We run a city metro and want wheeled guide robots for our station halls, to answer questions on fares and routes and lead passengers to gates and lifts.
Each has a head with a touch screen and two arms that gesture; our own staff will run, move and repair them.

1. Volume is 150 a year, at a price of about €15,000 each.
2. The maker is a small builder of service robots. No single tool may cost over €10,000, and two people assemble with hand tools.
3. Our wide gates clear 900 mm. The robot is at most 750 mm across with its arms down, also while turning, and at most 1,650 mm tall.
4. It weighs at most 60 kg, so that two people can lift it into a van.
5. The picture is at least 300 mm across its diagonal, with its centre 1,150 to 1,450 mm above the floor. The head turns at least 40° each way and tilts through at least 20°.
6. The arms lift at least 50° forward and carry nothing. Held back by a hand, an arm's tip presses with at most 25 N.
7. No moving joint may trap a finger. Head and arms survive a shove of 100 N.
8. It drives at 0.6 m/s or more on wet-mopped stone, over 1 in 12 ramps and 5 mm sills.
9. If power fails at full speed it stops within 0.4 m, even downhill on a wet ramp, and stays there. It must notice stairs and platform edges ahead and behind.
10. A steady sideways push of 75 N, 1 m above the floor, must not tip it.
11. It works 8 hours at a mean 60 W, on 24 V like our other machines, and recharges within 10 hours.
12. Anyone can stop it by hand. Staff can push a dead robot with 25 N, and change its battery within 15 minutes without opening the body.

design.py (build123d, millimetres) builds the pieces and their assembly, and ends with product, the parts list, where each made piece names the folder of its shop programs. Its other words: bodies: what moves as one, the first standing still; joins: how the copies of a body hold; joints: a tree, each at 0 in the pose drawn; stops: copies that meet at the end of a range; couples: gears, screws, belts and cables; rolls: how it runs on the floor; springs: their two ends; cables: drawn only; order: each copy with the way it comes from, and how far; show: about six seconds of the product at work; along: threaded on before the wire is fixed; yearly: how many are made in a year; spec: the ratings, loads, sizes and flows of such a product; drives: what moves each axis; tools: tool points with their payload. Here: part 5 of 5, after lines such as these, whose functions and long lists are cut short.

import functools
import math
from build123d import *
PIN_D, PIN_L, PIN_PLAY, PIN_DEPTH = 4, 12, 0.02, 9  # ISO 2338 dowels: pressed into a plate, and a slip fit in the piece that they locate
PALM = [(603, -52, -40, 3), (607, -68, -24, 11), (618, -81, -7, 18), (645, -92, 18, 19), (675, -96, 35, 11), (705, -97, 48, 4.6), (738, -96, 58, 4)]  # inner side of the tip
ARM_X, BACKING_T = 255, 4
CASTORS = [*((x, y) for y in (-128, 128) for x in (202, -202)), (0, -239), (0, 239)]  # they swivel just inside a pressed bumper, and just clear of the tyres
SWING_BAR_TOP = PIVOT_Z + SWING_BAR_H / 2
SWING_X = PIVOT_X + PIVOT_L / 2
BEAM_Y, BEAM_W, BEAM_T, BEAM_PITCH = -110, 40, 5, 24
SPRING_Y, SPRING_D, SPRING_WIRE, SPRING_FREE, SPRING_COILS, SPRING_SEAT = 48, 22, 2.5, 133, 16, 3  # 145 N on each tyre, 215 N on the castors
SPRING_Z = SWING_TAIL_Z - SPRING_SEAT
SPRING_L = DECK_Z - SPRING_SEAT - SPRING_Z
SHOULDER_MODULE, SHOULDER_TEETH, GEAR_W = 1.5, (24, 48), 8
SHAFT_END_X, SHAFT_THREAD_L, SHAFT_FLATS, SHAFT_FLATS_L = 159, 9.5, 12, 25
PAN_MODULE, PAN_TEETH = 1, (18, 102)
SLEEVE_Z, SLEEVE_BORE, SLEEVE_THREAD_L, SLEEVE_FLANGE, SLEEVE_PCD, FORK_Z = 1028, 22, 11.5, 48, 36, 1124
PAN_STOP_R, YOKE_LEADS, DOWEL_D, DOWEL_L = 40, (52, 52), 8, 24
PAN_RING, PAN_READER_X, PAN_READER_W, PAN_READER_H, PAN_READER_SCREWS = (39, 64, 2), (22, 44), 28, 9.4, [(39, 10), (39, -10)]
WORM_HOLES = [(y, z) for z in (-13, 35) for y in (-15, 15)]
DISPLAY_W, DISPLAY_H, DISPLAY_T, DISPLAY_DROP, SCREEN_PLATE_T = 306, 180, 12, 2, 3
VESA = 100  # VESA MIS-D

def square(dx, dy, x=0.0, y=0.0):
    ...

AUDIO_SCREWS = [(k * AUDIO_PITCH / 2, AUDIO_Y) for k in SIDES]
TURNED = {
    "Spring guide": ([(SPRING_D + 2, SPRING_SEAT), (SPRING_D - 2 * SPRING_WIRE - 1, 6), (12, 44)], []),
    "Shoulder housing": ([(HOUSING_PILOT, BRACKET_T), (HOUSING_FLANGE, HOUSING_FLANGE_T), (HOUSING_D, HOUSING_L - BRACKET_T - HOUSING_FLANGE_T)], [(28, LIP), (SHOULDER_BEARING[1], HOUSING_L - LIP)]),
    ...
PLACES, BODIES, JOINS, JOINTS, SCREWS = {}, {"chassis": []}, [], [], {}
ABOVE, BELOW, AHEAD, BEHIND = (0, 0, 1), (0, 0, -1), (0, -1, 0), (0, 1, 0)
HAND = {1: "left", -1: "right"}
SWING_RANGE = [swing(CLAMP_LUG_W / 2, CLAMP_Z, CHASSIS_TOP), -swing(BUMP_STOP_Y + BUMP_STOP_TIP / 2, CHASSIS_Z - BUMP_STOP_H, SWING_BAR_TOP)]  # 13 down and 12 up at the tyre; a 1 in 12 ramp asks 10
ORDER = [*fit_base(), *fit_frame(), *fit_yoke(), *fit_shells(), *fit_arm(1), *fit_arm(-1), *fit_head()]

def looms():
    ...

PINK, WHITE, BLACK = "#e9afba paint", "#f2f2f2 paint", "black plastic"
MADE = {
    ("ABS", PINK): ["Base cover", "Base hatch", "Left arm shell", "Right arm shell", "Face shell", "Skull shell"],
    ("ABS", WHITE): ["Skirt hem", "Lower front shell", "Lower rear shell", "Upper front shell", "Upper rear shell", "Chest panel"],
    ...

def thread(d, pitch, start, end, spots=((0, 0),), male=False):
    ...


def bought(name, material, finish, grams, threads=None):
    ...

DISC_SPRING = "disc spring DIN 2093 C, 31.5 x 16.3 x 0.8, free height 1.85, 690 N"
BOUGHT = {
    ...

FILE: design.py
    "Disc spring": bought(DISC_SPRING, "spring steel", "blackened steel", 3.6), "Nod disc spring": bought(DISC_SPRING, "spring steel", "blackened steel", 3.6),
    "Clutch nut": bought("self-locking slotted nut M15 x 1", "steel", "zinc steel", 10, thread(15, 1, 0, 5)),
    "Sleeve nut": bought("self-locking slotted nut M35 x 1.5", "steel", "zinc steel", 65, thread(35, 1.5, 0, 8)),
    "Stop dowel": {"bought": f"ISO2338 {DOWEL_D}x{DOWEL_L}"}, "Foam pad": bought("self-adhesive EPDM foam pad 40 x 40 x 5", "foam", "black rubber", 1.2),
    "Locating dowel": {"bought": f"ISO2338 {PIN_D}x{PIN_L}"}, "Pan key": bought("parallel key DIN6885 A 5 x 5 x 12, steel C45", "steel C45", "steel", 2.14),
    "Pan encoder reader": bought("read head of an absolute off-axis magnetic encoder, PWM output, 5 V", "PBT", BLACK, 8, thread(3, 0.5, 0, -6, PAN_READER_SCREWS)),
    "Pan encoder ring": bought("two-track magnetic code ring 64 x 39 x 2 on a steel back", "steel", "black paint", 22),
    "Nod sensor": bought("magnetic on-axis angle sensor, 12 bit, 5 V", "aluminium", "black paint", 18, thread(4, 0.7, 0, -7, WORM_HOLES[:2])),
    "Sensor magnet": bought("neodymium disc 6 x 3, magnetised across its diameter", "neodymium", "nickel", 0.6),
    "Small magnet": {"bought": "MAGNET 6x3"}, "Nut M3": {"bought": "ISO4032 M3"}, "Nut M4": {"bought": "ISO4032 M4"},
    "Display": bought("13.3 inch open-frame touch display with USB hub and audio amplifier, 12 V 8 W", "glass", "#14171f paint", 780, thread(4, 0.7, -DISPLAY_T, 6 - DISPLAY_T, square(VESA, VESA))),
    "Camera": bought("USB camera, 14 mm barrel, 5 V", "ABS", BLACK, 8), "Microphone": bought("electret microphone capsule 6 x 5", "aluminium", "black paint", 0.4),
    "Microphone interface": bought("four-channel USB audio interface with bias and preamplifiers for electret capsules, 5 V", "ABS", BLACK, 14, thread(3, 0.5, 0, -7, AUDIO_SCREWS)),
    "Loudspeaker": bought("2 inch loudspeaker with square flange, 8 ohm, 5 W", "steel", "black paint", 110),
    **{name: {"bought": f"{kind} {name.split()[-1]}"} for name, (kind, _, _) in SCREWS.items()},
}
PIECES = {name: {"folder": name.lower().replace(" ", "_"), "material": material, "finish": finish} for (material, finish), names in MADE.items() for name in names}
NUT_THREADS = {"Shoulder shaft": (15, 1, SHAFT_THREAD_L), "Nod hub": (15, 1, SHAFT_THREAD_L), "Neck sleeve": (35, 1.5, SLEEVE_THREAD_L)}  # diameter, pitch, length
for name, (d, pitch, run) in NUT_THREADS.items():
    (_, end), = TURNED[name][1]
    PIECES[name]["threads"] = thread(d, pitch, end, end - run, male=True)
PAIRS = list(enumerate(HAND.items(), 1))

product = {
    "name": "Metro station guide robot",
    "yearly": 150,
    "pieces": {**PIECES, **BOUGHT},
    "bodies": BODIES,
    "joins": JOINS,  # screws into metal and all set screws also get medium threadlocker; those that pass through plastic get a dry nylon patch instead
    "joints": JOINTS,
    "stops": [{"joint": f"{hand} suspension", "at": at, "between": between}
              for k, (_, hand) in PAIRS for at, between in zip(SWING_RANGE, ([f"Axle clamp-{k}", "Chassis plate-1"], [f"Swing arm-{k}", f"Bump stop-{k}"]))],
    "springs": [*({"copy": f"Wheel spring-{k}", "from": [f"{hand} suspension", [s * SWING_X, SPRING_Y, SPRING_Z]], "to": ["chassis", [s * SWING_X, SPRING_Y, SPRING_Z + SPRING_L]]}
                  for k, (s, hand) in PAIRS),
                {"copy": "Twist beam-1", "from": ["left suspension", [SWING_X, BEAM_Y, SWING_BAR_TOP]], "to": ["right suspension", [-SWING_X, BEAM_Y, SWING_BAR_TOP]]}],
    "couples": [{"follows": "pan pinion", "drive": "head pan", "ratio": -PAN_TEETH[1] / PAN_TEETH[0], "between": ["Pan pinion-1", "Pan gear-1"]},
                *({"follows": f"{hand} shoulder pinion", "drive": f"{hand} shoulder", "ratio": -SHOULDER_TEETH[1] / SHOULDER_TEETH[0],
                   "between": [f"Shoulder pinion-{k}", f"Shoulder gear-{k}"]} for k, (_, hand) in PAIRS)],
    "drives": [*({"joint": f"{hand} wheel", "by": [f"Hub motor stator-{k}", f"Hub motor wheel-{k}"], "rated": 4, "peak": 10, "speed": 486, "brake": True} for k, (_, hand) in PAIRS),
               *({"joint": f"{hand} shoulder", "by": [f"Shoulder motor-{k}", f"Shoulder motor shaft-{k}"], "rated": 4, "peak": 5.5, "speed": 68} for k, (_, hand) in PAIRS),  # the clutch slips at the peak
               {"joint": "head pan", "by": ["Pan motor-1", "Pan motor shaft-1"], "rated": 1.5, "peak": 2.5, "speed": 45},
               {"joint": "head nod", "by": ["Nod motor-1", "Nod motor shaft-1"], "rated": 3, "peak": 3.3, "speed": 30}],  # the worm holds the head without power; the clutch slips at the peak
    "tools": [{"on": f"{hand.title()} palm-1", "at": [s * ARM_X, (PALM[0][1] + PALM[0][2]) / 2, PALM[0][0]], "payload_kg": 0} for s, hand in HAND.items()],  # the arms only point
    "rolls": {"along": AHEAD, "wheels": [*([f"{hand} wheel", f"Hub motor wheel-{k}"] for k, (_, hand) in PAIRS),
                                         *([f"castor {k} wheel", f"Castor wheel-{k}"] for k in range(1, len(CASTORS) + 1))]},
    # Rails
    #   24 V battery (21 to 29.4 V), 20 A: pack, 20 A fuse on the power board, main switch, and back to the board.
    #     A 3 A charger feeds the pack ahead of the switch, through the socket, a 5 A fuse and a diode: 9 hours with the robot off.
    #     Its plug ties the socket's third pole to ground, which keeps the drives off.
    #   24 V drives, 16 A: from the relay on the power board. Its coil and the precharge both run through one contact of each stop button
    #     and through the watchdog's switch, which opens 0.1 s after the joint board's pulses on the "enable" lead end.
    #     The buttons' other contacts ("halt") open the wheel driver's stop input; the braking current returns to the pack through a diode.
    #     "wheels" goes to the wheel driver (2 x 6 A at peak torque and 0.7 m/s), "joints" to the joint board (fuse 7.5 A).
    #   24 V brake release, 1 A: from the pack ahead of the main switch, through a 2 A fuse and the key switch ("release"), whose other contact opens the relay's chain.
    #     With the key turned the robot is pushed with 15 N: stopped, switched off, on the charger, or on the tenth of the pack that is left when it shuts itself down.
    #     The key comes out only with the brakes on.
    #   24 V logic, 5 A: "logic" to the converter, and a core of the "enable" lead to the joint board's 5 V regulator (1 A).
    #   12 V, 8 A: converter to both computers; the display takes it through the head loom (power, video, USB).
    # Loads
    #   Hub motors with their Hall sensors and encoders: wheel driver, by the axle leads; CAN to the navigation computer.
    #   Brakes: "left brake" and "right brake". The driver holds them off from the drive rail, by a core of "halt" and a diode.
    #     Without it their springs stop the robot from 0.7 m/s in 0.13 m (0.16 m on wet stone), and hold it on 1 in 12.
    #   Bumper switches, cliff sensors, drop sensors: 5 V and stop inputs of the wheel driver. Lidar, infrared eye, sonar controller: navigation computer.
    #     A drop sensor opens its input where the floor lies 80 low or gives no echo, 0.43 m before the leading castor gets there, forward or backward.
    #     Near an obstacle or an edge the robot creeps at 0.1 m/s. Head-on the bumper trips after 1 of its 6 mm, and the stop takes 4.
    #   Seven sonar pairs: sonar controller; each arm's lead plugs into a socket in its shoulder shaft.
    #   Shoulder motors and nod motor: three DRV8871 on the joint board (2.1 A and 1.1 A limits). Pan stepper: its A4988.
    #   Shoulder and pan encoders, nod sensor, fan: joint board; its controller's USB socket goes to the computer.
    #   Microphones: their interface. Interface, camera, loudspeakers: hub and amplifier on the display.
    "cables": looms(),  # a cable of several cores is one line, without its plugs, its ties at each bush and the spare length for taking a part out
    "order": ORDER,
    "show": [{"move": {"roll": 600}, "seconds": 1.5},  # it also steers, by driving its two wheels at different speeds
             {"move": {"head pan": 35, "head nod": 8}, "seconds": 1},
             {"move": {"left shoulder": 60, "right shoulder": -15, "head nod": -12}, "seconds": 1.2},
             {"move": {"head pan": -30, "head nod": 0, "left shoulder": 0, "right shoulder": 60}, "seconds": 1.6},
             {"move": {"roll": 1100, "head pan": 0, "right shoulder": 0}, "seconds": 1.3}],
    "spec": {"grams": 51500, "volts": 24, "watts": 60, "run_hours": 8, "size": [656, 656, 1460]},
}
